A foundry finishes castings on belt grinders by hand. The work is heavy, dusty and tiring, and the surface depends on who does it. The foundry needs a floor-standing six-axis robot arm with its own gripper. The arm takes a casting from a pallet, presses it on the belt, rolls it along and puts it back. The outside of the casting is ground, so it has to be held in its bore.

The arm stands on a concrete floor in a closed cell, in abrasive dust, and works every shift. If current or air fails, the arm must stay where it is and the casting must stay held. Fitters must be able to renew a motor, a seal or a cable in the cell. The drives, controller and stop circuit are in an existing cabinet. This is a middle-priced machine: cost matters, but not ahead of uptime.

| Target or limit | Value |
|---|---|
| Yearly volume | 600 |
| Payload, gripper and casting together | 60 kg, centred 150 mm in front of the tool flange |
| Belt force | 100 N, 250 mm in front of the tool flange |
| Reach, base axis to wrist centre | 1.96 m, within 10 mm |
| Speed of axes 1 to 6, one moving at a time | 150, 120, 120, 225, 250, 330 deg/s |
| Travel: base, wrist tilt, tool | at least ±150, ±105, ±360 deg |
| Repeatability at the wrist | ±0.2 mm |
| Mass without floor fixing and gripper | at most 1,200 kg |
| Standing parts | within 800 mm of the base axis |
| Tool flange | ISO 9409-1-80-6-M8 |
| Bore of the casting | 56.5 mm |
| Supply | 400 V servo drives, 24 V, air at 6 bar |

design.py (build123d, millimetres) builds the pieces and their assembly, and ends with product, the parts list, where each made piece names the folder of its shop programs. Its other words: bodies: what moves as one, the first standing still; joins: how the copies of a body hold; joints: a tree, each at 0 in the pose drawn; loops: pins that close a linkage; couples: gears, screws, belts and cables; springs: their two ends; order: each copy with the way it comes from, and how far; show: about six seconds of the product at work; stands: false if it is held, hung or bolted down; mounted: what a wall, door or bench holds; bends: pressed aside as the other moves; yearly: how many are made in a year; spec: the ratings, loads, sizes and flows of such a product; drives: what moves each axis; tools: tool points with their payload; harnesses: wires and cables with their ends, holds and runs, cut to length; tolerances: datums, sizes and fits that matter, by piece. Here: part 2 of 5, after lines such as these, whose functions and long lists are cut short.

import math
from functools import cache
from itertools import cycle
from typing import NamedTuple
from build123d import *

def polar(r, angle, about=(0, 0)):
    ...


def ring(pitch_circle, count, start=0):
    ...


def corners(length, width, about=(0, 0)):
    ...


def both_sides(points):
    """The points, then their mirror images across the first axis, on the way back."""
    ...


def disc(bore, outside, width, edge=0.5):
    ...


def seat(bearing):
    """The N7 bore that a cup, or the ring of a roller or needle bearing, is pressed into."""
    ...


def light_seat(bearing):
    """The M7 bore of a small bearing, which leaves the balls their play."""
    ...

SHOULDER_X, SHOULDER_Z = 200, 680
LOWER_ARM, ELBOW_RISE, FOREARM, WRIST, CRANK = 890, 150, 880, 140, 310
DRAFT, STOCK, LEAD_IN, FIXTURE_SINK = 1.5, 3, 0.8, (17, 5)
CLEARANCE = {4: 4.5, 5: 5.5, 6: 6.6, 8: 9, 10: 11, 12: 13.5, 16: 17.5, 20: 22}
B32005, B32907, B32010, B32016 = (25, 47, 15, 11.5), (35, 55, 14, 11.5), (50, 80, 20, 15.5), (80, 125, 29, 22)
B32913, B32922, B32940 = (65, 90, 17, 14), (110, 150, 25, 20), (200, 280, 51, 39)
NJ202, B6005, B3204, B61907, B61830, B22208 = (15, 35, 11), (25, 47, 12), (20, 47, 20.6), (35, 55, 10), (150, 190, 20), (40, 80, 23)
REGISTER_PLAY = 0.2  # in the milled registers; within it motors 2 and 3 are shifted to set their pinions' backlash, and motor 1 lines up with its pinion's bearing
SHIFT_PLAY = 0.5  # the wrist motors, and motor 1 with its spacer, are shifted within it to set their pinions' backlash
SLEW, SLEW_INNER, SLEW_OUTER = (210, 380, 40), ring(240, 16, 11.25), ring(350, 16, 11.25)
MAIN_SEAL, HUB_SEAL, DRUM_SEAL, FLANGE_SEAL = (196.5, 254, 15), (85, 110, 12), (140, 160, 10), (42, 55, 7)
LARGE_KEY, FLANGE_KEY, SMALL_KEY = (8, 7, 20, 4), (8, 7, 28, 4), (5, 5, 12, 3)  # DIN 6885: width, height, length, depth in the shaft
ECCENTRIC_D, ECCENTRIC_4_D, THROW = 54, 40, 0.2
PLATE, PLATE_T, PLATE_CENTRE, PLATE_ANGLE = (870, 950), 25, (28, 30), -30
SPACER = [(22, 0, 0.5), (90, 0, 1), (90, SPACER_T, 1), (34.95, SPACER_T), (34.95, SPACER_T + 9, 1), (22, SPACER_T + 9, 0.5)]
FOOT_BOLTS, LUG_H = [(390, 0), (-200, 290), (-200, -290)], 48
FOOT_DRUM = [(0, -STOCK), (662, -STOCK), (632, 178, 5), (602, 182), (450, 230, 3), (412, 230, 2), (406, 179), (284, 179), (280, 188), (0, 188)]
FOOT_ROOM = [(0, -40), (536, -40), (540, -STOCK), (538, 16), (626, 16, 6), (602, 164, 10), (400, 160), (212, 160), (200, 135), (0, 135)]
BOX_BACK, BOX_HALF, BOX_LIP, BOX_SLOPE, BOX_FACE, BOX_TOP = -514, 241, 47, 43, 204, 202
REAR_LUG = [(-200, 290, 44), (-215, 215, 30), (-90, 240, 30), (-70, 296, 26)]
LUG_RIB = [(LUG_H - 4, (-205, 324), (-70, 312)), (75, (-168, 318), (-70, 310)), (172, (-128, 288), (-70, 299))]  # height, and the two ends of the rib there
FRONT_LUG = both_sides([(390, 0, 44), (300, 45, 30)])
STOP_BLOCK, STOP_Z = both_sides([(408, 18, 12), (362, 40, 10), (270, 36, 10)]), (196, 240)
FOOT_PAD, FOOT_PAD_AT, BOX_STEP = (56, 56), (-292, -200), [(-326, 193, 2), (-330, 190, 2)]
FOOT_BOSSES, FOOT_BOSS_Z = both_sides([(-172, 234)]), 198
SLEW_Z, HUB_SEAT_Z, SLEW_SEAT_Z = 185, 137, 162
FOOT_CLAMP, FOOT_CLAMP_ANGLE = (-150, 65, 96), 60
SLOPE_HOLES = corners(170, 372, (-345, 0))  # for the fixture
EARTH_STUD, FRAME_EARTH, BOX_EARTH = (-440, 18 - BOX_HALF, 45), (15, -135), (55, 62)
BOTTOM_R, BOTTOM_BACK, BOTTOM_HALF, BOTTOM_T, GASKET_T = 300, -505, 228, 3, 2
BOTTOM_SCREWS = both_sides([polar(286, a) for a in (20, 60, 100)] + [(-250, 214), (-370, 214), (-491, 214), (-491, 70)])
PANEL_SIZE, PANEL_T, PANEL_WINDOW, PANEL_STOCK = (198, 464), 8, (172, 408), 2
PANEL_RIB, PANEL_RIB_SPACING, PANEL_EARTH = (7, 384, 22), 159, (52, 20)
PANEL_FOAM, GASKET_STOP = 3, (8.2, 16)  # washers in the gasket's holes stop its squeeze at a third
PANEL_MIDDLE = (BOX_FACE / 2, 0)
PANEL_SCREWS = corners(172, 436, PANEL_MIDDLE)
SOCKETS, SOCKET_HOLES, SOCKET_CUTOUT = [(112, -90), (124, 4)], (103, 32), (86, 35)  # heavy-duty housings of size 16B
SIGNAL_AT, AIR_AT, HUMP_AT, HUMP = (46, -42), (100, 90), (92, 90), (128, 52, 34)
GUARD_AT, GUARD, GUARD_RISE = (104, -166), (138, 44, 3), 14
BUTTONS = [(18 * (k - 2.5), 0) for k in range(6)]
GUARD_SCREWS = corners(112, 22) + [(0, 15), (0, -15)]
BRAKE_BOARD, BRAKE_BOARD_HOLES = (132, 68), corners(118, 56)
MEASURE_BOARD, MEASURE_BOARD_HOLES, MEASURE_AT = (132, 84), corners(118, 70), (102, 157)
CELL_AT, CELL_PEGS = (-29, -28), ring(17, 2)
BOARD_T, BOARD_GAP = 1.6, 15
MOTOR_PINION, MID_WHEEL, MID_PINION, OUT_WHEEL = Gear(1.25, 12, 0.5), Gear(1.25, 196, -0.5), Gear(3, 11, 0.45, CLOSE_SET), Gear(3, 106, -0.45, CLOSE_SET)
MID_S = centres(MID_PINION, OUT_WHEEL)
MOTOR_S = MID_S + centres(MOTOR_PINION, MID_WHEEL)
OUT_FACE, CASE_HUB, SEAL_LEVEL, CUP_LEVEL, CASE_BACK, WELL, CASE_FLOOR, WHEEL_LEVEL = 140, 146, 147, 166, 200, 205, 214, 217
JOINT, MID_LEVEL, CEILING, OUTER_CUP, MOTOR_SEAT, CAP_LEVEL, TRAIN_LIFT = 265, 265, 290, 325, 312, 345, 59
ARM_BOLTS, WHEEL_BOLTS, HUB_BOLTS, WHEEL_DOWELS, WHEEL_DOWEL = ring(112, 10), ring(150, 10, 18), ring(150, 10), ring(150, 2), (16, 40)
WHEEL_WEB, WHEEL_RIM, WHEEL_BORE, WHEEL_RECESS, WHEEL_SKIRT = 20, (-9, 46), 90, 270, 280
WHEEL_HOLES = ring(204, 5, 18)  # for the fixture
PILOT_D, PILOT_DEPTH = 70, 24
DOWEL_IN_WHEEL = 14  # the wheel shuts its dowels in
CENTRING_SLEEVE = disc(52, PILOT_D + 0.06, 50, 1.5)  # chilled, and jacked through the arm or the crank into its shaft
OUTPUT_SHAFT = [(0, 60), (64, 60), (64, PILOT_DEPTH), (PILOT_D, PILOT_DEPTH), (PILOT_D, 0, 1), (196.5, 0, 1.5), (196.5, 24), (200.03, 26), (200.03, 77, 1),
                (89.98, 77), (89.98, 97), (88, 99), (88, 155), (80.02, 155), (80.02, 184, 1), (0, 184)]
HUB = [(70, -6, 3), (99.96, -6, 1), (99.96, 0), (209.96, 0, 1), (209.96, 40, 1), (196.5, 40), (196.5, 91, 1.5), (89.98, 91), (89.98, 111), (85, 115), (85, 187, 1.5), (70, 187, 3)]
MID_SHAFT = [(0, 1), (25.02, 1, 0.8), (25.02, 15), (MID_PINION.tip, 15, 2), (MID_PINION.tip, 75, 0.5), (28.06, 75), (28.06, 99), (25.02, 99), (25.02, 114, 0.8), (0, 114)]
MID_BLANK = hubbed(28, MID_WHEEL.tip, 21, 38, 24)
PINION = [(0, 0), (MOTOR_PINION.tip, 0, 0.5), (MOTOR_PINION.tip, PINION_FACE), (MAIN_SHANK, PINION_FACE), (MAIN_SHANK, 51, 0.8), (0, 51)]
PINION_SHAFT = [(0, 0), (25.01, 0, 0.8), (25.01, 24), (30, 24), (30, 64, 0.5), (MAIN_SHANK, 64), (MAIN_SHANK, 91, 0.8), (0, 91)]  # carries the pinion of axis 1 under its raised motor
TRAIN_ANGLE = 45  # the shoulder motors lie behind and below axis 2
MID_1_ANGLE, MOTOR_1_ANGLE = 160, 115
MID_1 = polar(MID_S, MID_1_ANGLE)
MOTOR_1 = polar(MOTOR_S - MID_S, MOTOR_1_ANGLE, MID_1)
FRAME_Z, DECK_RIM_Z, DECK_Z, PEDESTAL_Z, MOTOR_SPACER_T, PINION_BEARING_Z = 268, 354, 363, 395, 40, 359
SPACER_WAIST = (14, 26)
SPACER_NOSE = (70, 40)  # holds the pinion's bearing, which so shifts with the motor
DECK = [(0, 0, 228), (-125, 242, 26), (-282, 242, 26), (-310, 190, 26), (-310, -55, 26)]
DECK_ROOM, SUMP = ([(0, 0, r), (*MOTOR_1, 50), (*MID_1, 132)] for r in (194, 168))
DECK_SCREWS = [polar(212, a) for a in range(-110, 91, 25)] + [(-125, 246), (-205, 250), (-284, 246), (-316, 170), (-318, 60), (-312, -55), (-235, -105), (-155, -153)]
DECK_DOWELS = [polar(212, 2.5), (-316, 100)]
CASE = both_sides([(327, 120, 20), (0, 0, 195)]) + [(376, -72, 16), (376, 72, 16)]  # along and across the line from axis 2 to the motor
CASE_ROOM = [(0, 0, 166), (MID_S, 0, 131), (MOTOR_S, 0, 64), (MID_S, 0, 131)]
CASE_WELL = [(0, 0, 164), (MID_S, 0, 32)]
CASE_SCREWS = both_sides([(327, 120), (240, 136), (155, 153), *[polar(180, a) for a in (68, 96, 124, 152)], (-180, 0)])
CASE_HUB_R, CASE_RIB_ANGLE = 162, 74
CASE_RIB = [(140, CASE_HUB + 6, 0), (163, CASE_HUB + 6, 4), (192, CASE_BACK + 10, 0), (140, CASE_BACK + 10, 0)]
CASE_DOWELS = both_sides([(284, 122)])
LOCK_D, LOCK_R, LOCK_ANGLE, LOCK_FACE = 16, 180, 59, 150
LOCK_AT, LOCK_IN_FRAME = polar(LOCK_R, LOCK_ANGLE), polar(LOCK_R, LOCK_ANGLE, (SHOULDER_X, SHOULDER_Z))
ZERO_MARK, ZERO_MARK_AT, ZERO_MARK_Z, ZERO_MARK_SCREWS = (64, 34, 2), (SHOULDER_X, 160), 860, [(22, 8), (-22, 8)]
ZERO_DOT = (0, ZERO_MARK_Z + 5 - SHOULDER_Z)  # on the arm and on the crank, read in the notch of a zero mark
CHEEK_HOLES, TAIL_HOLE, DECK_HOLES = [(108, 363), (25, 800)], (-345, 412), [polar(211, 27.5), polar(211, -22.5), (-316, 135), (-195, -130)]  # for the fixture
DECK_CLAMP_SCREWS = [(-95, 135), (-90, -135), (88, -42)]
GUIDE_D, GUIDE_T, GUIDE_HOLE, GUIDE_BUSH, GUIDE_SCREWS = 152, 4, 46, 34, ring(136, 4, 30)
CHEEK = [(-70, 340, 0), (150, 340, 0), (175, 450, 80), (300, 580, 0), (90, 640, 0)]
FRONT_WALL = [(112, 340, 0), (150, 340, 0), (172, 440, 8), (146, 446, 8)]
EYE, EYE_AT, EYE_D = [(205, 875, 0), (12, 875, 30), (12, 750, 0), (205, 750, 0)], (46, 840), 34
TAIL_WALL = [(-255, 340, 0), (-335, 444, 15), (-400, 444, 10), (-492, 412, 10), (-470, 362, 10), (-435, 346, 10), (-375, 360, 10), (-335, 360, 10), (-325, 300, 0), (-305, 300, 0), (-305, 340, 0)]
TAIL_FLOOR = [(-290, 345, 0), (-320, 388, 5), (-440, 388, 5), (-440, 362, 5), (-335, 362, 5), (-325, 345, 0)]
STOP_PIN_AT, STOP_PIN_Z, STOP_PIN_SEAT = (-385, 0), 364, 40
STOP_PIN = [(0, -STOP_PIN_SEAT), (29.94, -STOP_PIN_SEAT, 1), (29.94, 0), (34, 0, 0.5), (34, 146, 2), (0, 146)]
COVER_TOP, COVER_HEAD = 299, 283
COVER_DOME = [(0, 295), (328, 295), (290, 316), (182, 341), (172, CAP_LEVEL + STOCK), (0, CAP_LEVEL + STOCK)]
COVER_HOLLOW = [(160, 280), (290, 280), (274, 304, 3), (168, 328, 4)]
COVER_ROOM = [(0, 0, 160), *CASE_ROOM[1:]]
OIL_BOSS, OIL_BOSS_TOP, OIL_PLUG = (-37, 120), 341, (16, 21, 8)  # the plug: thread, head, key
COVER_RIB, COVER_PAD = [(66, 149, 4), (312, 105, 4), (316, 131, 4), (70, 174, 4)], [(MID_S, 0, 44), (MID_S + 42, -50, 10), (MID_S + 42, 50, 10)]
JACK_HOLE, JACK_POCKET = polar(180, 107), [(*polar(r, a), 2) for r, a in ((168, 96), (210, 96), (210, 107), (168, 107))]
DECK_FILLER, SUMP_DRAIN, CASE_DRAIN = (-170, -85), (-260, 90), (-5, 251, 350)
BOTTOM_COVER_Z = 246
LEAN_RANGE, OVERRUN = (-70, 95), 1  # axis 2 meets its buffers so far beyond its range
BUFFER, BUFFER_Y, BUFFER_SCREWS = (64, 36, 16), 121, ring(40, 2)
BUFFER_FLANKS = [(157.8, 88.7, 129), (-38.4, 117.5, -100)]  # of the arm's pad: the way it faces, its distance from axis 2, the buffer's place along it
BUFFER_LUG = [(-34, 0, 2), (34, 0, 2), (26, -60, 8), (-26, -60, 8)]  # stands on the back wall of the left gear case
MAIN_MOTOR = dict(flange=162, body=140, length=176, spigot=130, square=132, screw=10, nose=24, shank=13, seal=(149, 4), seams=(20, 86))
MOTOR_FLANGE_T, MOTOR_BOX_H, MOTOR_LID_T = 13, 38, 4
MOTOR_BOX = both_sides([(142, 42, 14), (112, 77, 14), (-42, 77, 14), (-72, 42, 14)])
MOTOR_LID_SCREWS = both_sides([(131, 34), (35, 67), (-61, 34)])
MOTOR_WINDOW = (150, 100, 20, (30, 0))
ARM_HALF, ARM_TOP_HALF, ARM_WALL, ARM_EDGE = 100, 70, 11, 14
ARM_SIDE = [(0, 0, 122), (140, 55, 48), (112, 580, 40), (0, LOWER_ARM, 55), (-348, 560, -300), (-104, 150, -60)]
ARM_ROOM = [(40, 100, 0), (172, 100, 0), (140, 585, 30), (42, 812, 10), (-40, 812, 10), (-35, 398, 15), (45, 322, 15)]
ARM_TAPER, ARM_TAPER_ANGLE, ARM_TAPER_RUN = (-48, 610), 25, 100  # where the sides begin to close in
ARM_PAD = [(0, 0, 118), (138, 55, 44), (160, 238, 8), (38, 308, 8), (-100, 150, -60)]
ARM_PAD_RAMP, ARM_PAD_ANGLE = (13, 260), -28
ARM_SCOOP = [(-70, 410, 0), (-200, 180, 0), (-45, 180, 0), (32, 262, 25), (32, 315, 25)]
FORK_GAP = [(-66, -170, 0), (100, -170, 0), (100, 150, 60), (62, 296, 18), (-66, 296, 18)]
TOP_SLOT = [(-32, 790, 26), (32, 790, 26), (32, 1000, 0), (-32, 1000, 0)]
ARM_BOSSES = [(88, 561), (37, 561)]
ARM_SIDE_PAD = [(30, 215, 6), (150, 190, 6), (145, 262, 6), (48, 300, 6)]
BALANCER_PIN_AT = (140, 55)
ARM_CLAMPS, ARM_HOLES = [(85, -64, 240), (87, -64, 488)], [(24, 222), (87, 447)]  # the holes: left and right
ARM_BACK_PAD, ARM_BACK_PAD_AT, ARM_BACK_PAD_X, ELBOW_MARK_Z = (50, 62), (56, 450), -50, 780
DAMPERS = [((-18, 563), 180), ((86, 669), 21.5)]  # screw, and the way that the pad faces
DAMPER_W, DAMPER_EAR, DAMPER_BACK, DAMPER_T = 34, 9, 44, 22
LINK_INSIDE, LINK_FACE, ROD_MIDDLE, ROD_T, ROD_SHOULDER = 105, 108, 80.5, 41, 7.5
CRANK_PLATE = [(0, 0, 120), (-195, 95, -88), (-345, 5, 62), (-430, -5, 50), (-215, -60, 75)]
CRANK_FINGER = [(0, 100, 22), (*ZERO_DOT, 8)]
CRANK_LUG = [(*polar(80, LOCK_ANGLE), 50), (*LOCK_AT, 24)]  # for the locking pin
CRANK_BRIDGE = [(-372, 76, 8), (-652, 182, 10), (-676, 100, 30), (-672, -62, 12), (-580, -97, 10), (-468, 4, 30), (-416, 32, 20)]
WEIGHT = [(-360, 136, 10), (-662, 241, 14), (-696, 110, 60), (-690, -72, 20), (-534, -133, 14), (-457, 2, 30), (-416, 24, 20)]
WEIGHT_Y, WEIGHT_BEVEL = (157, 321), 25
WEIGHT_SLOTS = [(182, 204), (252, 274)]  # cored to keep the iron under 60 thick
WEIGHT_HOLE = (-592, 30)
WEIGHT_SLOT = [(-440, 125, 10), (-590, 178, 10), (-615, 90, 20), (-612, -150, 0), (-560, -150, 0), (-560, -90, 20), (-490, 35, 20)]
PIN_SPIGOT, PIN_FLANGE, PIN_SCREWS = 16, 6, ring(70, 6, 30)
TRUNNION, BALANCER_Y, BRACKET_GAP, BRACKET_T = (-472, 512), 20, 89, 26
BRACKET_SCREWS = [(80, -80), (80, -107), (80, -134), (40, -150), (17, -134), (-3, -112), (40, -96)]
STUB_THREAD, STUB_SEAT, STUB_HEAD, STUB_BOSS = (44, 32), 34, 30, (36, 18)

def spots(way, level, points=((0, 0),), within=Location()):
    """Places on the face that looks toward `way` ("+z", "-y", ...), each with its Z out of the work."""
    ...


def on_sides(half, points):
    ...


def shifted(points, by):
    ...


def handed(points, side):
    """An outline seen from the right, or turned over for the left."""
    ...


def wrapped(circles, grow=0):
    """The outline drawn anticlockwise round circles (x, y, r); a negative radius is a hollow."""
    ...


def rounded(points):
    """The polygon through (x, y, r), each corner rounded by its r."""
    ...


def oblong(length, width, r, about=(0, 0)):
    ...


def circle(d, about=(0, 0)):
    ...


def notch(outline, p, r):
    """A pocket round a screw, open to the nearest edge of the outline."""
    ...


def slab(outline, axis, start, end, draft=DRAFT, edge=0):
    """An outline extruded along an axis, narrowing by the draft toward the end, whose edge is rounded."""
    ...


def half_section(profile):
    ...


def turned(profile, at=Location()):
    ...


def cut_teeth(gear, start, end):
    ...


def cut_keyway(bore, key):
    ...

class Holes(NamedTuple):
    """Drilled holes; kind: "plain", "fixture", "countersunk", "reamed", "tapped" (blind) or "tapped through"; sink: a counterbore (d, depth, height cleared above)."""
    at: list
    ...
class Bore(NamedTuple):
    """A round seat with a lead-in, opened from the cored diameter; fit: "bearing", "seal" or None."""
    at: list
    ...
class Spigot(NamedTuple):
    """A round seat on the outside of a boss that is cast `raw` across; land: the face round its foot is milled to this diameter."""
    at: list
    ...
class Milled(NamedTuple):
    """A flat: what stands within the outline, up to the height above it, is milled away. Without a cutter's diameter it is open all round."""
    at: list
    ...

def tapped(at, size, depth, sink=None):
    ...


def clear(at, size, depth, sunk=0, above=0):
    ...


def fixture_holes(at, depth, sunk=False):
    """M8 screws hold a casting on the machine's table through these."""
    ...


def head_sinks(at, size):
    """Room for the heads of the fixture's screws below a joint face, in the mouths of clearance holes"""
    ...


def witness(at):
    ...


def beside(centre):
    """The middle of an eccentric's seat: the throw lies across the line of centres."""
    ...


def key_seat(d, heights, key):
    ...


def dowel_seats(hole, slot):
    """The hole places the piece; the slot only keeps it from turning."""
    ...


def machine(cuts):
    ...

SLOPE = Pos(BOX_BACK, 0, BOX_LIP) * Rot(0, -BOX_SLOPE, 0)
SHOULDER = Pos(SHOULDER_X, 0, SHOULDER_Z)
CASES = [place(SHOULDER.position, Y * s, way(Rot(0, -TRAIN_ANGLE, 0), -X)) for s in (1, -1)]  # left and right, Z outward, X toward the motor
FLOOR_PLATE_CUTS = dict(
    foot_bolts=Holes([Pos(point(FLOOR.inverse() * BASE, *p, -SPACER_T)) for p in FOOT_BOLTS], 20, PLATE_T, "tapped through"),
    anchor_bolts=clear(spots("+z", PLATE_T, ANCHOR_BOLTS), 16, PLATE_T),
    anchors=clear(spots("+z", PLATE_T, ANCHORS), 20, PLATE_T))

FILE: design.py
def make_floor_plate():
    with BuildPart() as plate:
        extrude(oblong(*PLATE, 6), PLATE_T)
        machine(FLOOR_PLATE_CUTS)
    return plate.part


def make_guide_spacer():
    return turned(SPACER)


def keyhole(r, back, half):
    """The plan of the foot's underside: the drum and the connector box."""
    with BuildSketch() as plan:
        Circle(r)
        add(oblong(-back, 2 * half, 14, (back / 2, 0)))
        fillet([v for v in plan.vertices() if abs(math.hypot(v.X, v.Y) - r) < 0.01 and abs(abs(v.Y) - half) < 0.01], 20)
    return plan.face()


@cache
def foot_body():
    top = polar(BOX_FACE, BOX_SLOPE, (BOX_BACK, BOX_LIP))
    with BuildPart() as box:
        add(slab(oblong(420, 2 * BOX_HALF + 4, 10, (BOX_BACK + 208, 0)), "z", -STOCK, BOX_TOP + 10))
        side = [(*polar(-80, BOX_SLOPE, (BOX_BACK, BOX_LIP)), 0), (-215, -10, 0), (-215, BOX_TOP, 0), *BOX_STEP, (*top, 8)]
        add(slab(rounded(side), "y", -300, 300, 0), mode=Mode.INTERSECT)
    with BuildPart() as rib:
        for z, a, b in LUG_RIB:
            with BuildSketch(Plane.XY.offset(z)):
                add(wrapped([(*a, 6), (*b, 6)]))
        loft(ruled=True)
    with BuildPart() as foot:
        revolve(half_section(FOOT_DRUM), Axis.Z)
        add(box.part)
        for half in (slab(wrapped(REAR_LUG), "z", -STOCK, LUG_H, 3, 4), rib.part):
            add([half, half.mirror(Plane.XZ)])
        add(slab(wrapped(FRONT_LUG), "z", -STOCK, LUG_H, 3, 4))
        add(slab(oblong(*FOOT_PAD, 5, FOOT_PAD_AT), "z", BOX_TOP - 14, BOX_TOP, 5))
        add([slab(circle(32, p), "z", FOOT_BOSS_Z - 22, FOOT_BOSS_Z, 5, 2) for p in FOOT_BOSSES])
        add(slab(oblong(*PANEL_SIZE, 12, PANEL_MIDDLE), "z", -2, PANEL_STOCK, 0).moved(SLOPE))
        add(slab(wrapped(STOP_BLOCK), "z", *STOP_Z, edge=4))
        add(slab(oblong(84, 100, 10, (316, 0)), "z", 20, STOP_Z[0] + 10))
    return foot.part


@cache
def foot_core():
    """The room for the cables, with seven ribs under the bearing seat"""
    under = polar(16, BOX_SLOPE - 90, (BOX_BACK, BOX_LIP))
    side = [(under[0] + 2, 16, 0), (-180, 16, 0), (-180, 158, 0), (-300, 176, 0), (*polar(BOX_FACE - 6, BOX_SLOPE, under), 10), (*polar(3, BOX_SLOPE, under), 0)]
    with BuildPart() as core:
        revolve(half_section(FOOT_ROOM), Axis.Z)
        add(slab(rounded(side), "y", 18 - BOX_HALF, BOX_HALF - 18, 0))
        for end in (-40, 20):
            add(slab(oblong(300, 340, 14, (-327, 0)), "z", -STOCK, end))
        add(slab(oblong(*PANEL_WINDOW, 12, PANEL_MIDDLE), "z", -20, PANEL_STOCK, 0).moved(SLOPE))
        rib = slab(rounded([(140, 170, 0), (140, 150, 0), (285, 40, 0), (330, 40, 0), (330, 170, 0)]), "y", -7, 7, 0)
        add([rib.rotate(Axis.Z, a) for a in (0, 45, 90, 125, -45, -90, -125)], mode=Mode.SUBTRACT)
        add(slab(circle(34, FOOT_CLAMP[:2]), "z", 175, FOOT_CLAMP[2]), mode=Mode.SUBTRACT)
        add(slab(circle(80), "z", 120, 215, 0))
    return core.part


@cache
def foot_casting():
    with BuildPart() as foot:
        add(foot_body())
        add(foot_core(), mode=Mode.SUBTRACT)
    return foot.part


def panel_land():
    """What is milled for the gasket, on the foot and on the panel."""
    return oblong(PANEL_SIZE[0] + 18, PANEL_SIZE[1] + 4, 12, PANEL_MIDDLE).cut(oblong(PANEL_WINDOW[0] - 2, PANEL_WINDOW[1] - 2, 12, PANEL_MIDDLE)).face()


FOOT_CUTS = dict(
    underside=Milled(spots("-z", 0), wrapped(both_sides([(390, 0, 48), (0, 0.1, 334), (-200, 290, 48), (-505, 232, 16)]))),
    guide_seats=Bore(spots("-z", 0, FOOT_BOLTS), 35, 10),
    bearing_seat=Milled(spots("+z", SLEW_Z), circle(300), cutter=20),
    hub_seat=Bore(spots("+z", SLEW_Z), 100, 7, 80),
    foot_bolts=clear(spots("+z", LUG_H, FOOT_BOLTS), 20, LUG_H, 16),
    stop_block_hole=Holes(spots("+z", STOP_Z[1], FOOT_BOLTS[:1]), 32, STOP_Z[1] - STOP_Z[0]),
    hub_bolts=clear(spots("-z", HUB_SEAT_Z, HUB_BOLTS), 16, SLEW_Z - HUB_SEAT_Z, above=3),
    bearing_bolts=clear(spots("-z", SLEW_SEAT_Z, SLEW_INNER), 12, SLEW_Z - SLEW_SEAT_Z, above=3),
    bottom_screws=Holes(spots("-z", 0, BOTTOM_SCREWS), 6, 16, "tapped through"),
    clamp_screw=tapped(spots("-z", FOOT_CLAMP[2], [FOOT_CLAMP[:2]]), 6, 14),
    earth_stud=Holes(spots("-y", -BOX_HALF - 2, [EARTH_STUD[::2]]), 6, BOX_HALF + 2 + EARTH_STUD[1], "tapped through"),
    equipment_holes=tapped(spots("+z", FOOT_BOSS_Z, FOOT_BOSSES), 10, 15),
    zero_dot=witness(spots("+z", STOP_Z[1], [(270, 0)])),
    panel_seat=Milled([SLOPE], panel_land(), PANEL_STOCK, 20),
    slope_fixture=Holes([p * Rot(0, -BOX_SLOPE, 0) for p in spots("+z", 16, SLOPE_HOLES)], 8.5, 30, "fixture", (FIXTURE_SINK[0], 8, 9)),
    panel_screws=Holes(spots("+z", 0, PANEL_SCREWS, SLOPE), 8, 16, "tapped through"))


def make_foot():
    with BuildPart() as foot:
        add(foot_casting())
        machine(FOOT_CUTS)
    return foot.part


def flat_piece(outline, thickness, holes, d, windows=()):
    """A piece cut from sheet, with screw holes and windows."""
    with BuildPart() as piece:
        with BuildSketch():
            add(outline)
            with Locations(*holes):
                Circle(d / 2, mode=Mode.SUBTRACT)
            for window in windows:
                add(window, mode=Mode.SUBTRACT)
        extrude(amount=thickness)
    return piece.part


def make_bottom_plate():
    return flat_piece(keyhole(BOTTOM_R, BOTTOM_BACK, BOTTOM_HALF), BOTTOM_T, BOTTOM_SCREWS, CLEARANCE[6])


def make_bottom_gasket():
    return flat_piece(keyhole(BOTTOM_R, BOTTOM_BACK, BOTTOM_HALF), GASKET_T, BOTTOM_SCREWS, CLEARANCE[6], [keyhole(BOTTOM_R - 28, BOTTOM_BACK + 28, BOTTOM_HALF - 28)])


def make_panel_gasket():
    return flat_piece(oblong(*PANEL_SIZE, 12, PANEL_MIDDLE), PANEL_FOAM, PANEL_SCREWS, GASKET_STOP[1], [oblong(*PANEL_WINDOW, 12, PANEL_MIDDLE)])


@cache
def panel_casting():
    with BuildPart() as panel:
        add(slab(oblong(*PANEL_SIZE, 12, PANEL_MIDDLE), "z", 0, PANEL_T, 2, 2))
        add(slab(oblong(*PANEL_SIZE, 12, PANEL_MIDDLE).cut(oblong(*PANEL_WINDOW, 12, PANEL_MIDDLE)).face(), "z", 0, -PANEL_STOCK, 0))
        add([slab(oblong(*PANEL_RIB[:2], 3, (PANEL_MIDDLE[0] + s * PANEL_RIB_SPACING / 2, 0)), "z", 0, -PANEL_RIB[2]) for s in (1, -1)])
        add(slab(oblong(*HUMP[:2], 16, HUMP_AT), "z", PANEL_T, PANEL_T + HUMP[2], 14, 5))
        add(slab(oblong(GUARD[0] + 4, GUARD[1] + 4, 20, GUARD_AT), "z", PANEL_T, PANEL_T + GUARD_RISE, 5))
        add(slab(oblong(HUMP[0] - 10, HUMP[1] - 10, 14, HUMP_AT), "z", 0, HUMP[2], 14), mode=Mode.SUBTRACT)
        add([slab(oblong(*SOCKET_CUTOUT, 3, p), "z", 0, PANEL_T, 2) for p in SOCKETS], mode=Mode.SUBTRACT)
    return panel.part


PANEL_CUTS = dict(
    gasket_land=Milled(spots("-z", 0), panel_land(), PANEL_STOCK, 20),
    earth_stud=Holes(spots("-z", 0, [PANEL_EARTH]), 6, PANEL_T, "tapped through"),
    panel_screws=clear(spots("+z", PANEL_T, PANEL_SCREWS), 8, PANEL_T),
    socket_screws=Holes(spots("+z", PANEL_T, [p for s in SOCKETS for p in corners(*SOCKET_HOLES, s)]), 4, PANEL_T, "tapped through"),
    signal_socket=Holes(spots("+z", PANEL_T, [SIGNAL_AT]), 20, PANEL_T, "tapped through", fine_pitch=1.5),
    air_inlet=Holes(spots("+z", PANEL_T + HUMP[2], [AIR_AT]), 16.5, PANEL_T),
    buttons=Holes(spots("+z", PANEL_T + GUARD_RISE, shifted(BUTTONS, GUARD_AT)), 10, PANEL_T + GUARD_RISE),
    guard_screws=tapped(spots("+z", PANEL_T + GUARD_RISE, shifted(GUARD_SCREWS, GUARD_AT)), 5, 11),
    board_spacers=Holes(spots("-z", 0, shifted(BRAKE_BOARD_HOLES, GUARD_AT) + shifted(MEASURE_BOARD_HOLES, MEASURE_AT)), 5, PANEL_T, "tapped through"))


def make_connector_panel():
    with BuildPart() as panel:
        add(panel_casting())
        machine(PANEL_CUTS)
    return panel.part


def make_button_membrane():
    return flat_piece(oblong(*GUARD[:2], 18), GASKET_T, GUARD_SCREWS, CLEARANCE[5])


def make_button_guard():
    return flat_piece(oblong(*GUARD[:2], 18), GUARD[2], GUARD_SCREWS, CLEARANCE[5], [circle(13, p) for p in BUTTONS])


def make_brake_board():
    return flat_piece(oblong(*BRAKE_BOARD, 2), BOARD_T, BRAKE_BOARD_HOLES, 5.3)


def make_measurement_board():
    return flat_piece(oblong(*MEASURE_BOARD, 2), BOARD_T, MEASURE_BOARD_HOLES, 5.3, [circle(2.8, p) for p in shifted(CELL_PEGS, CELL_AT)])


# ================================================================ gear unit of axes 1 to 3
def turned_piece(profile, cuts):
    """A turned piece with its holes and flats."""
    with BuildPart() as piece:
        revolve(half_section(profile), Axis.Z)
        machine(cuts)
    return piece.part


def keyed_gear(blank, gear, key):
    with BuildPart() as wheel:
        revolve(half_section(blank), Axis.Z)
        cut_keyway(blank[0][0], key)
        cut_teeth(gear, *tooth_span(blank, gear))
    return wheel.part


def geared_piece(blank, gear, cuts={}):
    with BuildPart() as piece:
        revolve(half_section(blank), Axis.Z)
        machine(cuts)
        cut_teeth(gear, *tooth_span(blank, gear))
    return piece.part


def tooth_span(blank, gear):
    heights = [p[1] for p in blank if p[0] == gear.tip]
    return min(heights), max(heights)


def wheel_seat(level):
    return dict(wheel_bolts=tapped(spots("+z", level, WHEEL_BOLTS), 12, 24),
                wheel_dowels=Holes(spots("+z", level, WHEEL_DOWELS), WHEEL_DOWEL[0], WHEEL_DOWEL[1] - DOWEL_IN_WHEEL, "reamed"))


HUB_CUTS = dict(foot_bolts=tapped(spots("-z", 0, HUB_BOLTS), 16, 36), **wheel_seat(WHEEL_LEVEL + TRAIN_LIFT - SLEW_Z))
OUTPUT_SHAFT_CUTS = dict(arm_bolts=tapped(spots("-z", 0, ARM_BOLTS), 16, 30), **wheel_seat(WHEEL_LEVEL - OUT_FACE))
OUT_BLANK = [(WHEEL_BORE, 0, LEAD_IN), (WHEEL_SKIRT, 0), (WHEEL_SKIRT, WHEEL_RIM[0]), *[(OUT_WHEEL.tip, z) for z in WHEEL_RIM],
             (WHEEL_RECESS, WHEEL_RIM[1]), (WHEEL_RECESS, WHEEL_WEB), (WHEEL_BORE, WHEEL_WEB)]
OUTPUT_WHEEL_CUTS = dict(
    wheel_bolts=clear(spots("+z", WHEEL_WEB, WHEEL_BOLTS), 12, WHEEL_WEB),
    wheel_dowels=Holes(spots("-z", 0, WHEEL_DOWELS), WHEEL_DOWEL[0], DOWEL_IN_WHEEL + 0.3),
    drift_holes=Holes(spots("+z", WHEEL_WEB, WHEEL_DOWELS), 6, WHEEL_WEB - DOWEL_IN_WHEEL),
    fixture=fixture_holes(spots("-z", 0, WHEEL_HOLES), WHEEL_WEB, True))
MID_SHAFT_CUTS = dict(key_seat=key_seat(28, [87], LARGE_KEY))
PINION_SHAFT_CUTS = dict(socket=Holes(spots("-z", 0), MAIN_MOTOR["shank"], 29, "reamed"))
STOP_PIN_CUTS = dict(end_screw=tapped(spots("-z", STOP_PIN[0][1]), 12, 24))


def make_hub():
    return turned_piece(HUB, HUB_CUTS)


def make_output_shaft():
    return turned_piece(OUTPUT_SHAFT, OUTPUT_SHAFT_CUTS)


def make_centring_sleeve():
    return turned(CENTRING_SLEEVE)


def make_output_wheel():
    return geared_piece(OUT_BLANK, OUT_WHEEL, OUTPUT_WHEEL_CUTS)


def make_intermediate_shaft():
    return geared_piece(MID_SHAFT, MID_PINION, MID_SHAFT_CUTS)


def make_intermediate_wheel():
    return keyed_gear(MID_BLANK, MID_WHEEL, LARGE_KEY)


def make_motor_pinion():
    return geared_piece(PINION, MOTOR_PINION)


def make_pinion_shaft():
    return turned_piece(PINION_SHAFT, PINION_SHAFT_CUTS)


def eccentric_cuts(bore, outside, width):
    """A dot on the thick side shows how the sleeve is turned."""
    return dict(dot=Holes(spots("+z", width, [(0, THROW / 2 - (bore + outside) / 4)]), 1, 0.5))


def eccentric(bore, outside, width):
    with BuildPart() as piece:
        revolve(half_section(disc(0, outside, width, 0.3)), Axis.Z)
        with Locations((0, THROW, width)):
            Hole(bore / 2)
        machine(eccentric_cuts(bore, outside, width))
    return piece.part


ECCENTRIC, ECCENTRIC_4 = (seat(B32005), ECCENTRIC_D + 0.03, B32005[2]), (light_seat(NJ202), ECCENTRIC_4_D + 0.03, NJ202[2])


def make_eccentric():
    return eccentric(*ECCENTRIC)


def make_axis_4_eccentric():
    return eccentric(*ECCENTRIC_4)


def make_stop_pin():
    return turned_piece(STOP_PIN, STOP_PIN_CUTS)


SLEW_TOP, DECK_FLOOR, DECK_CEILING = SLEW_Z + SLEW[2], WELL + TRAIN_LIFT, CEILING + TRAIN_LIFT
SLEW_TURN = Rot(0, 0, MID_1_ANGLE)  # the intermediate bearing lies between two screws


@cache
def bottom_cover_casting():
    with BuildPart() as cover:
        add(slab(wrapped(DECK), "z", FRAME_Z + STOCK, BOTTOM_COVER_Z, edge=3))
        add([slab(notch(wrapped(DECK), p, 12), "z", BOTTOM_COVER_Z, BOTTOM_COVER_Z + 8, 5) for p in DECK_SCREWS], mode=Mode.SUBTRACT)
        add(slab(circle(398), "z", BOTTOM_COVER_Z, SLEW_TOP - 5))
        add(slab(wrapped(SUMP), "z", FRAME_Z + STOCK, DECK_FLOOR, 10), mode=Mode.SUBTRACT)
        add(slab(circle(240), "z", FRAME_Z, SLEW_TOP - 6), mode=Mode.SUBTRACT)
    return cover.part


BOTTOM_COVER_CUTS = dict(
    joint_face=Milled(spots("+z", FRAME_Z), wrapped(DECK, 1)),
    head_sinks=head_sinks(spots("+z", FRAME_Z, DECK_SCREWS[2::3]), 12),
    seal_seat=Bore(spots("+z", DECK_FLOOR), MAIN_SEAL[1], 20, 236, "seal"),
    intermediate_seat=Bore(spots("+z", DECK_FLOOR, [beside(MID_1)]), ECCENTRIC_D, B32005[2]),
    dowels=Holes(spots("+z", FRAME_Z, DECK_DOWELS), 8, 12, "reamed"),
    zero_dot=witness(spots("+x", DECK[0][2] - 0.4, [(0, BOTTOM_COVER_Z + 8)])),
    bearing_register=Bore(spots("-z", SLEW_TOP - 5), SLEW[1] + REGISTER_PLAY, 5, 236, "seal"),
    inner_ring_relief=Bore(spots("-z", SLEW_TOP), 316, 2, 236, None),
    bearing_bolts=tapped(spots("-z", SLEW_TOP, SLEW_OUTER, SLEW_TURN), 12, 21),
    drain=Holes(spots("-z", BOTTOM_COVER_Z + 4, [SUMP_DRAIN]), 16, DECK_FLOOR - BOTTOM_COVER_Z - 4, "tapped through", (26, 0, 4), 1.5),
    frame_screws=clear(spots("-z", BOTTOM_COVER_Z, DECK_SCREWS), 12, FRAME_Z - BOTTOM_COVER_Z, 9))


def make_bottom_cover():
    with BuildPart() as cover:
        add(bottom_cover_casting())
        machine(BOTTOM_COVER_CUTS)
    return cover.part


TAIL_Y = (BALANCER_Y + BRACKET_GAP, BALANCER_Y - BRACKET_GAP)
MOTOR_SQUARE = corners(MAIN_MOTOR["square"], MAIN_MOTOR["square"])
BUFFER_LUGS = [SHOULDER * Rot(0, limit + math.copysign(OVERRUN, limit) - facing - 90, 0) * Pos(-along, 0, -distance - BUFFER[2])
               for limit, (facing, distance, along) in zip(LEAN_RANGE, BUFFER_FLANKS)]
BUFFER_FACES = [p * Pos(0, BUFFER_Y, 0) for p in BUFFER_LUGS]


@cache
def frame_casting():
    with BuildPart() as side:
        add(slab(wrapped(CASE), "z", JOINT + STOCK, CASE_BACK, edge=14).moved(CASES[0]))
        add(slab(wrapped([(0, 0, CASE_HUB_R), (MID_S, 0, 44)]), "z", CASE_BACK + 1, CASE_HUB, 4, 8).moved(CASES[0]))
        add(slab(circle(2 * CASE_HUB_R + 36), "z", CASE_BACK + 1, CASE_BACK - 14, 25).moved(CASES[0]))
        add([slab(rounded(CASE_RIB), "y", -8, 8, 0).moved(CASES[0] * Rot(0, 0, s * CASE_RIB_ANGLE)) for s in (1, -1)])
        add(slab(rounded(CHEEK), "y", CASE_BACK + 6, CASE_BACK - 26, edge=6))
        add(slab(rounded(EYE), "y", JOINT - 3, JOINT - 29, edge=4))
        add(slab(oblong(ZERO_MARK[0] + 6, 50, 5, (SHOULDER_X, 181)), "z", ZERO_MARK_Z - 28, ZERO_MARK_Z, 3))
        add(slab(circle(44, LOCK_IN_FRAME), "y", CASE_BACK + 6, LOCK_FACE, 3, 3))
        add(slab(circle(EYE_D, EYE_AT), "y", JOINT, CASE_BACK), mode=Mode.SUBTRACT)
        add(slab(wrapped(CASE_ROOM), "z", JOINT + STOCK, CASE_FLOOR, edge=2).moved(CASES[0]), mode=Mode.SUBTRACT)
        add(slab(wrapped(CASE_WELL), "z", CASE_FLOOR + 2, WELL).moved(CASES[0]), mode=Mode.SUBTRACT)
        add(turned([(0, OUT_FACE), (246, OUT_FACE), (248, CUP_LEVEL + STOCK), (272, CUP_LEVEL + STOCK), (274, JOINT), (0, JOINT)], CASES[0]), mode=Mode.SUBTRACT)
    with BuildPart() as frame:
        add(slab(wrapped(DECK), "z", FRAME_Z - STOCK, DECK_RIM_Z, edge=12))
        add(slab(wrapped(DECK, -20), "z", DECK_RIM_Z, DECK_Z, 25))
        add([side.part, side.part.mirror(Plane.XZ)])
        add([slab(rounded(BUFFER_LUG), "y", BUFFER_Y - BUFFER[1] / 2, CASE_BACK + 4, 0).moved(p) for p in BUFFER_LUGS])
        add(slab(rounded(FRONT_WALL), "y", -178, 178, 0))
        add(slab(oblong(165, 165, 18, MOTOR_1), "z", DECK_Z - 24, PEDESTAL_Z + STOCK))
        add([slab(circle(d, p), "z", DECK_Z - 1, DECK_Z + 12, 20) for d, p in ((166, (0, 0)), (78, MID_1))])
        for y, sign in zip(TAIL_Y, (1, -1)):
            add(slab(rounded(TAIL_WALL), "y", y - 26 * sign, y + STOCK * sign))
        add(slab(rounded(TAIL_FLOOR), "y", TAIL_Y[1] + 5, TAIL_Y[0] - 5, 0))
        add(slab(circle(76, STOP_PIN_AT), "z", STOP_PIN_Z + 20, STOP_PIN_Z + STOP_PIN_SEAT, 15))
        add(slab(wrapped(DECK_ROOM), "z", FRAME_Z - STOCK, DECK_CEILING, edge=2), mode=Mode.SUBTRACT)
        add(slab(circle(96), "z", DECK_Z + 20, FRAME_Z), mode=Mode.SUBTRACT)
    return frame.part


def on_cases(level, points=((0, 0),)):
    return [p for case in CASES for p in spots("+z", level, points, case)]


FRAME_FILLER, CASE_DRAINS = spots("+z", DECK_Z - 1.5, [DECK_FILLER])[0], spots("-z", CASE_DRAIN[2], both_sides([CASE_DRAIN[:2]]))

FRAME_CUTS = dict(
    deck_fixture=fixture_holes(spots("-z", FRAME_Z, DECK_HOLES), DECK_Z - FRAME_Z, True),
    cheek_fixture=fixture_holes(on_sides(CASE_BACK + 6, CHEEK_HOLES[:1]) + on_sides(JOINT - 3, CHEEK_HOLES[1:])
                                + spots("+y", TAIL_Y[0] + STOCK, [TAIL_HOLE]) + spots("-y", TAIL_Y[1] - STOCK, [TAIL_HOLE]), 32),
    zero_mark_screws=tapped(spots("+z", ZERO_MARK_Z, both_sides(shifted(ZERO_MARK_SCREWS, ZERO_MARK_AT))), 4, 9),
    underside=Milled(spots("-z", FRAME_Z), wrapped([(x, -y, r) for x, y, r in DECK[::-1]], 1)),
    deck_intermediate_seat=Bore(spots("-z", DECK_CEILING, [beside(MID_1)]), ECCENTRIC_D, B32005[2]),
    **dowel_seats(*spots("-z", FRAME_Z, DECK_DOWELS[::-1])),
    bottom_cover_screws=tapped(spots("-z", FRAME_Z, DECK_SCREWS), 12, 25),
    pedestal=Milled(spots("+z", PEDESTAL_Z, [MOTOR_1]), oblong(130, 166, 16, (-18, 0)), 7, 20),
    pedestal_edge=Milled(spots("+z", PEDESTAL_Z, [MOTOR_1]), oblong(63, 166, 1, (50, 0))),
    stop_pin_seat=Milled(spots("-z", STOP_PIN_Z, [STOP_PIN_AT]), circle(38), cutter=20),
    spacer_register=Bore(spots("+z", PEDESTAL_Z, [MOTOR_1]), SPACER_NOSE[0] + SHIFT_PLAY, SPACER_NOSE[1] + 1, fit="seal"),
    pinion_passage=Bore(spots("-z", DECK_CEILING, [MOTOR_1]), 42, PEDESTAL_Z - SPACER_NOSE[1] - DECK_CEILING, fit=None),
    motor_screws=tapped(spots("+z", PEDESTAL_Z, shifted(MOTOR_SQUARE, MOTOR_1)), 10, 21),
    hub_seal_seat=Bore(spots("+z", DECK_Z + 12), HUB_SEAL[1], 14, 92, "seal"),
    cover_faces=Milled(on_cases(JOINT), wrapped(CASE, 1)),
    output_bearing_seats=Bore(on_cases(WELL), seat(B32940), WELL - CUP_LEVEL, 246),
    output_seal_seats=Bore([p for case in CASES for p in spots("-z", CASE_HUB, within=case)], MAIN_SEAL[1], CUP_LEVEL - CASE_HUB, 244, "seal"),  # open toward the arm
    lock_holes=Holes(on_sides(JOINT, [LOCK_IN_FRAME]), LOCK_D, JOINT - LOCK_FACE + 1, "reamed"),
    intermediate_seats=Bore(on_cases(WELL, [beside((MID_S, 0))]), ECCENTRIC_D, B32005[2]),
    cover_screws=tapped(on_cases(JOINT, CASE_SCREWS), 10, 21),
    cover_dowels=Holes(on_cases(JOINT, CASE_DOWELS), 8, 12, "reamed"),
    bracket_faces=Milled(spots("+y", TAIL_Y[0], [(-440, 400)]) + spots("-y", TAIL_Y[1], [(-440, 400)]), oblong(140, 140, 11), cutter=20),
    bracket_screws=Holes(spots("+y", TAIL_Y[0], shifted(BRACKET_SCREWS, TRUNNION)) + spots("-y", TAIL_Y[1], shifted(BRACKET_SCREWS, TRUNNION)), 8, 17, "tapped"),
    stop_pin=Holes(spots("-z", STOP_PIN_Z, [STOP_PIN_AT]), 30, STOP_PIN_SEAT + 1, "reamed"),
    plug_seats=Milled([FRAME_FILLER, *CASE_DRAINS], circle(24), 5, 20),
    filler=Holes([FRAME_FILLER], 16, DECK_Z - DECK_CEILING, "tapped through", fine_pitch=1.5),
    drains=Holes(CASE_DRAINS, 16, 15, "tapped", fine_pitch=1.5),
    drain_ways=Holes(CASE_DRAINS, 8, 58),
    buffer_screws=tapped([p for face in BUFFER_FACES for p in spots("+z", 0, BUFFER_SCREWS, face)], 6, 14),
    guide_screws=tapped(spots("+z", DECK_Z + 12, GUIDE_SCREWS), 6, 13),
    earth_stud=tapped(spots("+z", DECK_Z, [FRAME_EARTH]), 6, 8),
    clamp_screws=tapped(spots("+z", DECK_Z, DECK_CLAMP_SCREWS), 6, 8))


def make_frame():
    with BuildPart() as frame:
        add(frame_casting())
        machine(FRAME_CUTS)
    return frame.part


@cache
def gear_cover_casting():
    """One casting serves both sides; the upper of its two bosses takes the oil plug."""
    with BuildPart() as cover:
        add(slab(wrapped(CASE), "z", JOINT - STOCK, COVER_TOP, 2, 9))
        add(slab(wrapped(COVER_PAD), "z", COVER_TOP - 1, MOTOR_SEAT - 1, 8, 2))
        add(slab(wrapped(COVER_PAD, -7), "z", MOTOR_SEAT, MOTOR_SEAT - 5, 20), mode=Mode.SUBTRACT)
        with BuildSketch(Plane.XZ):
            add(rounded([(d / 2, z, 60 * (k == 2)) for k, (d, z) in enumerate(COVER_DOME)]))
        revolve(axis=Axis.Z)
        add(slab(oblong(170, 170, 16, (MOTOR_S, 0)), "z", JOINT + 10, MOTOR_SEAT + STOCK))
        add([slab(rounded(handed(COVER_RIB, side)), "z", COVER_TOP - 1, COVER_TOP + 3, 25) for side in (1, -1)])
        for pocket in (*[notch(wrapped(CASE), p, 13) for p in (*CASE_SCREWS, JACK_HOLE)], rounded(JACK_POCKET)):
            add(slab(pocket, "z", COVER_HEAD + 2, COVER_TOP + 4, -3), mode=Mode.SUBTRACT)
        add(slab(circle(62, (MID_S, 0)), "z", COVER_TOP, 319, 8, 3))
        add([slab(circle(42, p), "z", COVER_TOP, OIL_BOSS_TOP, 5, 2) for p in both_sides([OIL_BOSS])])
        add([slab(circle(22, p), "z", COVER_TOP, CAP_LEVEL - 1, 3) for p in ring(184, 3, 60)])
        add(slab(wrapped(COVER_ROOM, -2), "z", JOINT - STOCK, CEILING, 3, 2), mode=Mode.SUBTRACT)
        add([slab(circle(24, p), "z", CEILING + 1, CEILING - 2, 10) for p in shifted(MOTOR_SQUARE, (MOTOR_S, 0)) if p[0] < MOTOR_S])
        revolve(half_section(COVER_HOLLOW), Axis.Z, mode=Mode.SUBTRACT)
        add(slab(circle(108), "z", JOINT, CAP_LEVEL + 5), mode=Mode.SUBTRACT)
    return cover.part


def gear_cover_cuts(side):
    return dict(
        joint_face=Milled(spots("-z", JOINT), wrapped(CASE, 1)),
        head_sinks=head_sinks(spots("-z", JOINT, CASE_SCREWS[1::3]), 10),
        output_bearing_seat=Bore(spots("-z", CEILING), seat(B32016), OUTER_CUP - CEILING, 102),
        intermediate_seat=Bore(spots("-z", CEILING, [beside((MID_S, 0))]), ECCENTRIC_D, B32005[2]),
        **dowel_seats(*spots("-z", JOINT, CASE_DOWELS)),
        cap_face=Milled(spots("+z", CAP_LEVEL), circle(180)),
        cap_seat=Bore(spots("+z", CAP_LEVEL), 150, 12, 102, "seal"),
        motor_face=Milled(spots("+z", MOTOR_SEAT, [(MOTOR_S, 0)]), oblong(174, 174, 12), cutter=20),
        motor_register=Bore(spots("+z", MOTOR_SEAT, [(MOTOR_S, 0)]), MAIN_MOTOR["spigot"] + REGISTER_PLAY, 5, fit="seal"),
        pinion_passage=Bore(spots("+z", MOTOR_SEAT - 5, [(MOTOR_S, 0)]), 40, MOTOR_SEAT - 4 - CEILING, fit=None),
        motor_screws=tapped(spots("+z", MOTOR_SEAT, shifted(MOTOR_SQUARE, (MOTOR_S, 0))), 10, 15),
        cover_screws=Holes(spots("+z", COVER_HEAD, CASE_SCREWS), CLEARANCE[10], COVER_HEAD - JOINT, sink=(25, 0, COVER_TOP - COVER_HEAD + 1)),
        lock_hole=Holes(spots("+z", COVER_TOP, [polar(LOCK_R, side * (180 + TRAIN_ANGLE - LOCK_ANGLE))]), LOCK_D + 1, COVER_TOP - JOINT),
        jack_thread=Holes(spots("+z", COVER_HEAD + 2, [JACK_HOLE]), 8, COVER_HEAD + 2 - JOINT, "tapped through"),
        equipment_holes=tapped(spots("+z", CAP_LEVEL - 1, ring(184, 3, 60)), 8, 9),
        oil_plug=Holes(spots("+z", 339, [(OIL_BOSS[0], side * OIL_BOSS[1])]), 16, 32, "tapped through", (26, 0, 3), 1.5))


def gear_cover(side):
    with BuildPart() as cover:
        add(gear_cover_casting())
        machine(gear_cover_cuts(side))
    return cover.part


def make_left_gear_cover():
    return gear_cover(1)


def make_right_gear_cover():
    return gear_cover(-1)


@cache
def motor_spacer_casting():
    with BuildPart() as spacer:
        add(slab(oblong(166, 166, 16), "z", MOTOR_SPACER_T + STOCK, -STOCK))
        add(slab(oblong(180, 180, 16).cut(oblong(157, 157, 13)).face(), "z", *SPACER_WAIST, 0), mode=Mode.SUBTRACT)
        add(slab(circle(78), "z", -STOCK, -SPACER_NOSE[1] - STOCK))
        add(slab(circle(42), "z", MOTOR_SPACER_T + STOCK, -SPACER_NOSE[1] - STOCK), mode=Mode.SUBTRACT)
    return spacer.part


PINION_BEARING_TOP = PINION_BEARING_Z + B6005[2] - PEDESTAL_Z
MOTOR_SPACER_CUTS = dict(
    motor_face=Milled(spots("+z", MOTOR_SPACER_T), oblong(170, 170, 16)),
    head_sinks=head_sinks(spots("+z", MOTOR_SPACER_T, MOTOR_SQUARE) + spots("-z", 0, MOTOR_SQUARE), 10),
    motor_register=Bore(spots("+z", MOTOR_SPACER_T), MAIN_MOTOR["spigot"] + REGISTER_PLAY, 5, 40, "seal"),
    passage=Bore(spots("+z", MOTOR_SPACER_T - 5), 50, MOTOR_SPACER_T - 5 - PINION_BEARING_TOP, 36, None),
    bearing_seat=Bore(spots("+z", PINION_BEARING_TOP), light_seat(B6005), B6005[2], 36),
    nose_face=Milled(spots("-z", -SPACER_NOSE[1]), circle(80)),
    nose=Spigot(spots("-z", -SPACER_NOSE[1]), *SPACER_NOSE, 80, 230),
    pinion_passage=Bore(spots("-z", -SPACER_NOSE[1]), 42, 5, 36, None),
    motor_screws=clear(spots("+z", MOTOR_SPACER_T, MOTOR_SQUARE), 10, MOTOR_SPACER_T))


def make_motor_spacer():
    with BuildPart() as spacer:
        add(motor_spacer_casting())
        machine(MOTOR_SPACER_CUTS)
    return spacer.part


BUFFER_CUTS = dict(screws=clear(spots("+z", BUFFER[2], BUFFER_SCREWS), 6, BUFFER[2], 11))


def make_buffer():
    with BuildPart() as cushion:
        add(slab(oblong(*BUFFER[:2], 6), "z", 0, BUFFER[2], 3, 2))
        machine(BUFFER_CUTS)
    return cushion.part


def make_cable_guide():
    return flat_piece(circle(GUIDE_D), GUIDE_T, GUIDE_SCREWS, CLEARANCE[6], [circle(GUIDE_HOLE)])


def make_zero_mark():
    length, width, thickness = ZERO_MARK
    return flat_piece(oblong(length, width, 3), thickness, ZERO_MARK_SCREWS, CLEARANCE[4], [oblong(3, 16, 1, (0, -width / 2))])


def make_motor_gasket():
    return flat_piece(rounded(MOTOR_BOX), GASKET_T, MOTOR_LID_SCREWS, CLEARANCE[5], [oblong(*MOTOR_WINDOW)])


def make_motor_lid():
    return flat_piece(rounded(MOTOR_BOX), MOTOR_LID_T, MOTOR_LID_SCREWS, CLEARANCE[5])


# ================================================================ lower arm, crank and tie rod
def wedge(origin, angle, y0, y1, run):
    """What lies outside a side face that closes in from y0 to y1, beyond a slanted line through the origin."""
    section = rounded([(y0, 0, 0), (200, 0, 0), (200, 500, 0), (y1, 500, 0), (y1, run, 40)])
    return slab(section, "x", -300, 400, 0).moved(Pos(origin[0], 0, origin[1]) * Rot(0, -angle, 0))


DAMPER_PLACES = [Pos(x, 0, z) * Rot(0, -angle, 0) for (x, z), angle in DAMPERS]
ELBOW_MARK = spots("+y", ARM_TOP_HALF, [(0, ELBOW_MARK_Z)])[0]


@cache
def lower_arm_body():
    with BuildPart() as pad:
        add(slab(wrapped(ARM_PAD), "y", ARM_HALF - 20, OUT_FACE - 2, edge=5))
        add(wedge(ARM_PAD_RAMP, ARM_PAD_ANGLE, OUT_FACE - 2, ARM_HALF + 6, 58), mode=Mode.SUBTRACT)
    with BuildPart() as arm:
        add([slab(wrapped(ARM_SIDE), "y", 0, s * ARM_HALF, edge=ARM_EDGE) for s in (1, -1)])
        taper = wedge(ARM_TAPER, ARM_TAPER_ANGLE, ARM_HALF + 1, ARM_TOP_HALF - 1, ARM_TAPER_RUN)
        add([taper, taper.mirror(Plane.XZ)], mode=Mode.SUBTRACT)
        add(pad.part)
        add(slab(circle(200), "y", OUT_FACE - 4, OUT_FACE + STOCK, 10))
        for s in (1, -1):
            add(slab(circle(70, (0, LOWER_ARM)), "y", s * (ARM_TOP_HALF - 2), s * (ARM_TOP_HALF + STOCK), 10))
            add([slab(oblong(40, DAMPER_W + 8, 4, (DAMPER_BACK - 20, 0)), "y", 0, s * (ARM_HALF - ARM_EDGE), 1).moved(p) for p in DAMPER_PLACES])
            add(slab(oblong(*ARM_BACK_PAD, 5, (s * ARM_BACK_PAD_AT[0], ARM_BACK_PAD_AT[1])), "x", ARM_BACK_PAD_X + 9, ARM_BACK_PAD_X, 10))
        add(slab(oblong(ZERO_MARK[0] + 6, ZERO_MARK[1] + 6, 5, (0, ELBOW_MARK_Z)), "y", ARM_TOP_HALF - 3, ARM_TOP_HALF, 10))
        add(slab(rounded(ARM_SIDE_PAD), "y", 1 - ARM_HALF, -ARM_HALF - 2, 20))
        add([slab(circle(26, p), "y", ARM_HALF, ARM_HALF + 3, 20) for p in ARM_BOSSES])
    return arm.part


@cache
def lower_arm_core():
    inside = ARM_HALF - ARM_WALL
    with BuildPart() as core:
        add([slab(rounded(ARM_ROOM), "y", 0, s * inside) for s in (1, -1)])
        taper = wedge(ARM_TAPER, ARM_TAPER_ANGLE, inside + 1, ARM_TOP_HALF - ARM_WALL - 1, ARM_TAPER_RUN)
        add([taper, taper.mirror(Plane.XZ)], mode=Mode.SUBTRACT)
        add(slab(rounded(FORK_GAP), "x", -160, 150, 0))
        add(slab(oblong(120, 280, 8, (180, -30)), "y", FORK_GAP[0][0], FORK_GAP[1][0], 0))
        add(slab(rounded(TOP_SLOT), "x", -100, 40, 0))
        add(slab(oblong(100, 160, 8, (60, 920)), "y", TOP_SLOT[0][0], TOP_SLOT[1][0], 0))
        add(slab(rounded(ARM_SCOOP), "y", FORK_GAP[0][0], OUT_FACE + 10, 0))
        add([slab(circle(d, BALANCER_PIN_AT), "y", ARM_HALF + 1, BALANCER_Y + y, 4) for d, y in ((68, 19), (56, 13))], mode=Mode.SUBTRACT)
        add([slab(circle(34, (x, z)), "y", -ARM_HALF, y, 4) for x, y, z in ARM_CLAMPS], mode=Mode.SUBTRACT)
        add([slab(circle(STUB_BOSS[0], (0, LOWER_ARM)), "y", s * STUB_BOSS[1], s * (TOP_SLOT[1][0] + 1), -45) for s in (1, -1)], mode=Mode.SUBTRACT)
    return core.part


@cache
def lower_arm_casting():
    with BuildPart() as arm:
        add(lower_arm_body())
        add(lower_arm_core(), mode=Mode.SUBTRACT)
        add([slab(circle(176), "y", -ARM_HALF - 1, 0), slab(circle(64), "y", OUT_FACE + 5, 0), slab(circle(56, BALANCER_PIN_AT), "y", -ARM_HALF - 1, 0)], mode=Mode.SUBTRACT)
    return arm.part


LOWER_ARM_CUTS = dict(
    shaft_face=Milled(spots("+y", OUT_FACE), circle(204)),
    sleeve_seat=Bore(spots("+y", OUT_FACE), PILOT_D, OUT_FACE - FORK_GAP[1][0] + 1, 60),
    elbow_faces=Milled(on_sides(ARM_TOP_HALF, [(0, LOWER_ARM)]), circle(76), cutter=20),
    stub_seats=Bore(on_sides(ARM_TOP_HALF, [(0, LOWER_ARM)]), B32010[0], STUB_SEAT),
    stub_threads=Holes(on_sides(ARM_TOP_HALF - STUB_SEAT, [(0, LOWER_ARM)]), 12, ARM_TOP_HALF - STUB_SEAT - STUB_BOSS[1], "tapped through"),
    crank_bearing_seat=Bore(spots("-y", -ARM_HALF), B61830[1] + 0.02, B61830[2] + 2, 172),  # H7: the ring floats, and the two output shafts set the width
    shaft_bolts=clear(spots("-y", OUT_FACE - 30, ARM_BOLTS), 16, 30, above=11),
    balancer_pin_seat=Holes(spots("-y", BALANCER_Y + 16, [BALANCER_PIN_AT]), 30, 28, "reamed", (50, 0, 4)),
    zero_dot=witness(spots("+y", OUT_FACE - 2, [ZERO_DOT])),
    lock_hole=Holes(spots("+y", OUT_FACE - 2, [LOCK_AT]), LOCK_D, 32, "reamed"),
    zero_mark_screws=Holes(spots("+z", 0, ZERO_MARK_SCREWS, ELBOW_MARK), 4, ARM_WALL + 1, "tapped through"),
    left_hole=tapped(spots("+y", OUT_FACE - 2, ARM_HOLES[:1]), 6, 10),
    right_hole=Holes(spots("-y", -ARM_HALF, ARM_HOLES[1:]), 6, ARM_WALL, "tapped through"),
    pin_lock=Holes(spots("+x", BALANCER_PIN_AT[0] + 32, [(BALANCER_Y + 32, BALANCER_PIN_AT[1])]), 8, 19, "tapped through"),
    damper_screws=Holes(on_sides(ARM_HALF, [p for p, _ in DAMPERS]), 8, ARM_WALL + 2, "tapped through"),
    clamp_screws=Holes(spots("-y", -ARM_HALF - 2, [p[::2] for p in ARM_CLAMPS]), 6, ARM_HALF + 2 + ARM_CLAMPS[0][1], "tapped through"))


def make_lower_arm():
    with BuildPart() as arm:
        add(lower_arm_casting())
        machine(LOWER_ARM_CUTS)
    return arm.part


@cache
def damper_moulding():
    outer, front = ARM_HALF + DAMPER_EAR, DAMPER_BACK + DAMPER_T
    strap = both_sides([(front, outer - 12, 5), (DAMPER_BACK - 6, outer, 10), (-20, outer, 0), (-20, ARM_HALF, 0), (DAMPER_BACK - 12, ARM_HALF, 3), (DAMPER_BACK, ARM_HALF - 12, 3)])
    with BuildPart() as damper:
        extrude(rounded(strap), DAMPER_W / 2, both=True)
        add(slab(oblong(120, DAMPER_W, 13, (42, 0)), "y", -outer, outer, 0), mode=Mode.INTERSECT)
    return damper.part


DAMPER_CUTS = dict(screws=clear(on_sides(ARM_HALF + DAMPER_EAR, [(0, 0)]), 8, DAMPER_EAR))


def make_damper():
    with BuildPart() as damper:
        add(damper_moulding())
        machine(DAMPER_CUTS)
    return damper.part


@cache
def counterweight():
    inner, outer = WEIGHT_Y
    back = (outer - inner) * math.tan(math.radians(WEIGHT_BEVEL))
    top, bottom = (Vector(*WEIGHT[a][:2]) - Vector(*WEIGHT[b][:2]) for a, b in ((0, 1), (4, 3)))
    moves = {1: top * (back / top.X), 2: Vector(back, -20), 3: bottom * (back / bottom.X)}  # the rear face is bevelled, to keep the swing small
    with BuildPart() as weight:
        with BuildSketch(Plane.XZ.offset(inner)):
            add(rounded(WEIGHT))
        with BuildSketch(Plane.XZ.offset(outer)):
            add(rounded([(x + moves.get(k, Vector()).X, z + moves.get(k, Vector()).Y, r) for k, (x, z, r) in enumerate(WEIGHT)]))
        loft(ruled=True)
        fillet([e for f in weight.faces().filter_by(Plane.XZ) for e in f.edges()], 7)
    return weight.part


@cache
def crank_casting():
    with BuildPart() as crank:
        add(slab(wrapped(CRANK_PLATE), "y", 2 - OUT_FACE, -LINK_INSIDE, edge=5))
        add(slab(wrapped(CRANK_FINGER), "y", 2 - OUT_FACE, 16 - OUT_FACE, edge=3))
        add(slab(wrapped(CRANK_LUG), "y", 2 - OUT_FACE, -LINK_FACE, edge=5))
        add(slab(circle(200), "y", 3 - OUT_FACE, -OUT_FACE - STOCK, 10))
        add(slab(circle(166), "y", -LINK_INSIDE - 1, -80 + STOCK))
        add(slab(rounded(CRANK_BRIDGE), "y", -WEIGHT_Y[0] - 8, 6 - OUT_FACE, 3, 4))
        add(counterweight())
        add([slab(rounded(WEIGHT_SLOT), "y", -a, -b, 0) for a, b in WEIGHT_SLOTS], mode=Mode.SUBTRACT)
        add(slab(circle(64), "y", -70, -OUT_FACE - 5), mode=Mode.SUBTRACT)
    return crank.part


PIN_SEAT_CUTS = dict(
    pin_face=Milled(spots("+y", -LINK_FACE, [(-CRANK, 0)]), circle(100), cutter=20),
    pin_seat=Bore(spots("+y", -LINK_FACE, [(-CRANK, 0)]), 40, PIN_SPIGOT + 1),
    pin_screws=tapped(spots("+y", -LINK_FACE, shifted(PIN_SCREWS, (-CRANK, 0))), 8, 17))
CRANK_CUTS = dict(
    shaft_face=Milled(spots("-y", -OUT_FACE), circle(204)),
    spigot_face=Milled(spots("+y", -80), circle(170)),
    bearing_spigot=Spigot(spots("+y", -80), B61830[0] + 0.04, B61830[2], 170),
    sleeve_seat=Bore(spots("+y", -80), PILOT_D, OUT_FACE - 80 + 0.5, 60),
    **PIN_SEAT_CUTS,
    zero_dot=witness(spots("-y", 2 - OUT_FACE, [ZERO_DOT])),
    lock_hole=Holes(spots("-y", 2 - OUT_FACE, [LOCK_AT]), LOCK_D, OUT_FACE - 2 - LINK_FACE + 1, "reamed"),
    shaft_bolts=clear(spots("+y", -80, ARM_BOLTS), 16, OUT_FACE - 80, 10, STOCK),
    lifting_hole=Holes(spots("-y", -WEIGHT_Y[1], [WEIGHT_HOLE]), 25, WEIGHT_Y[1] - OUT_FACE + 6))


def make_crank():
    with BuildPart() as crank:
        add(crank_casting())
        machine(CRANK_CUTS)
    return crank.part


def rod_band(line, width, end):
    """A band of even width along the tie rod's cranked line."""
    radius = lambda k: end if k in (0, len(line) - 1) else 120
    return rounded([(x + width / 2, z, radius(k)) for k, (x, z) in enumerate(line)] + [(x - width / 2, z, radius(k)) for k, (x, z) in enumerate(line)][::-1])


ROD_EYES = [(0, 0), (0, LOWER_ARM)]
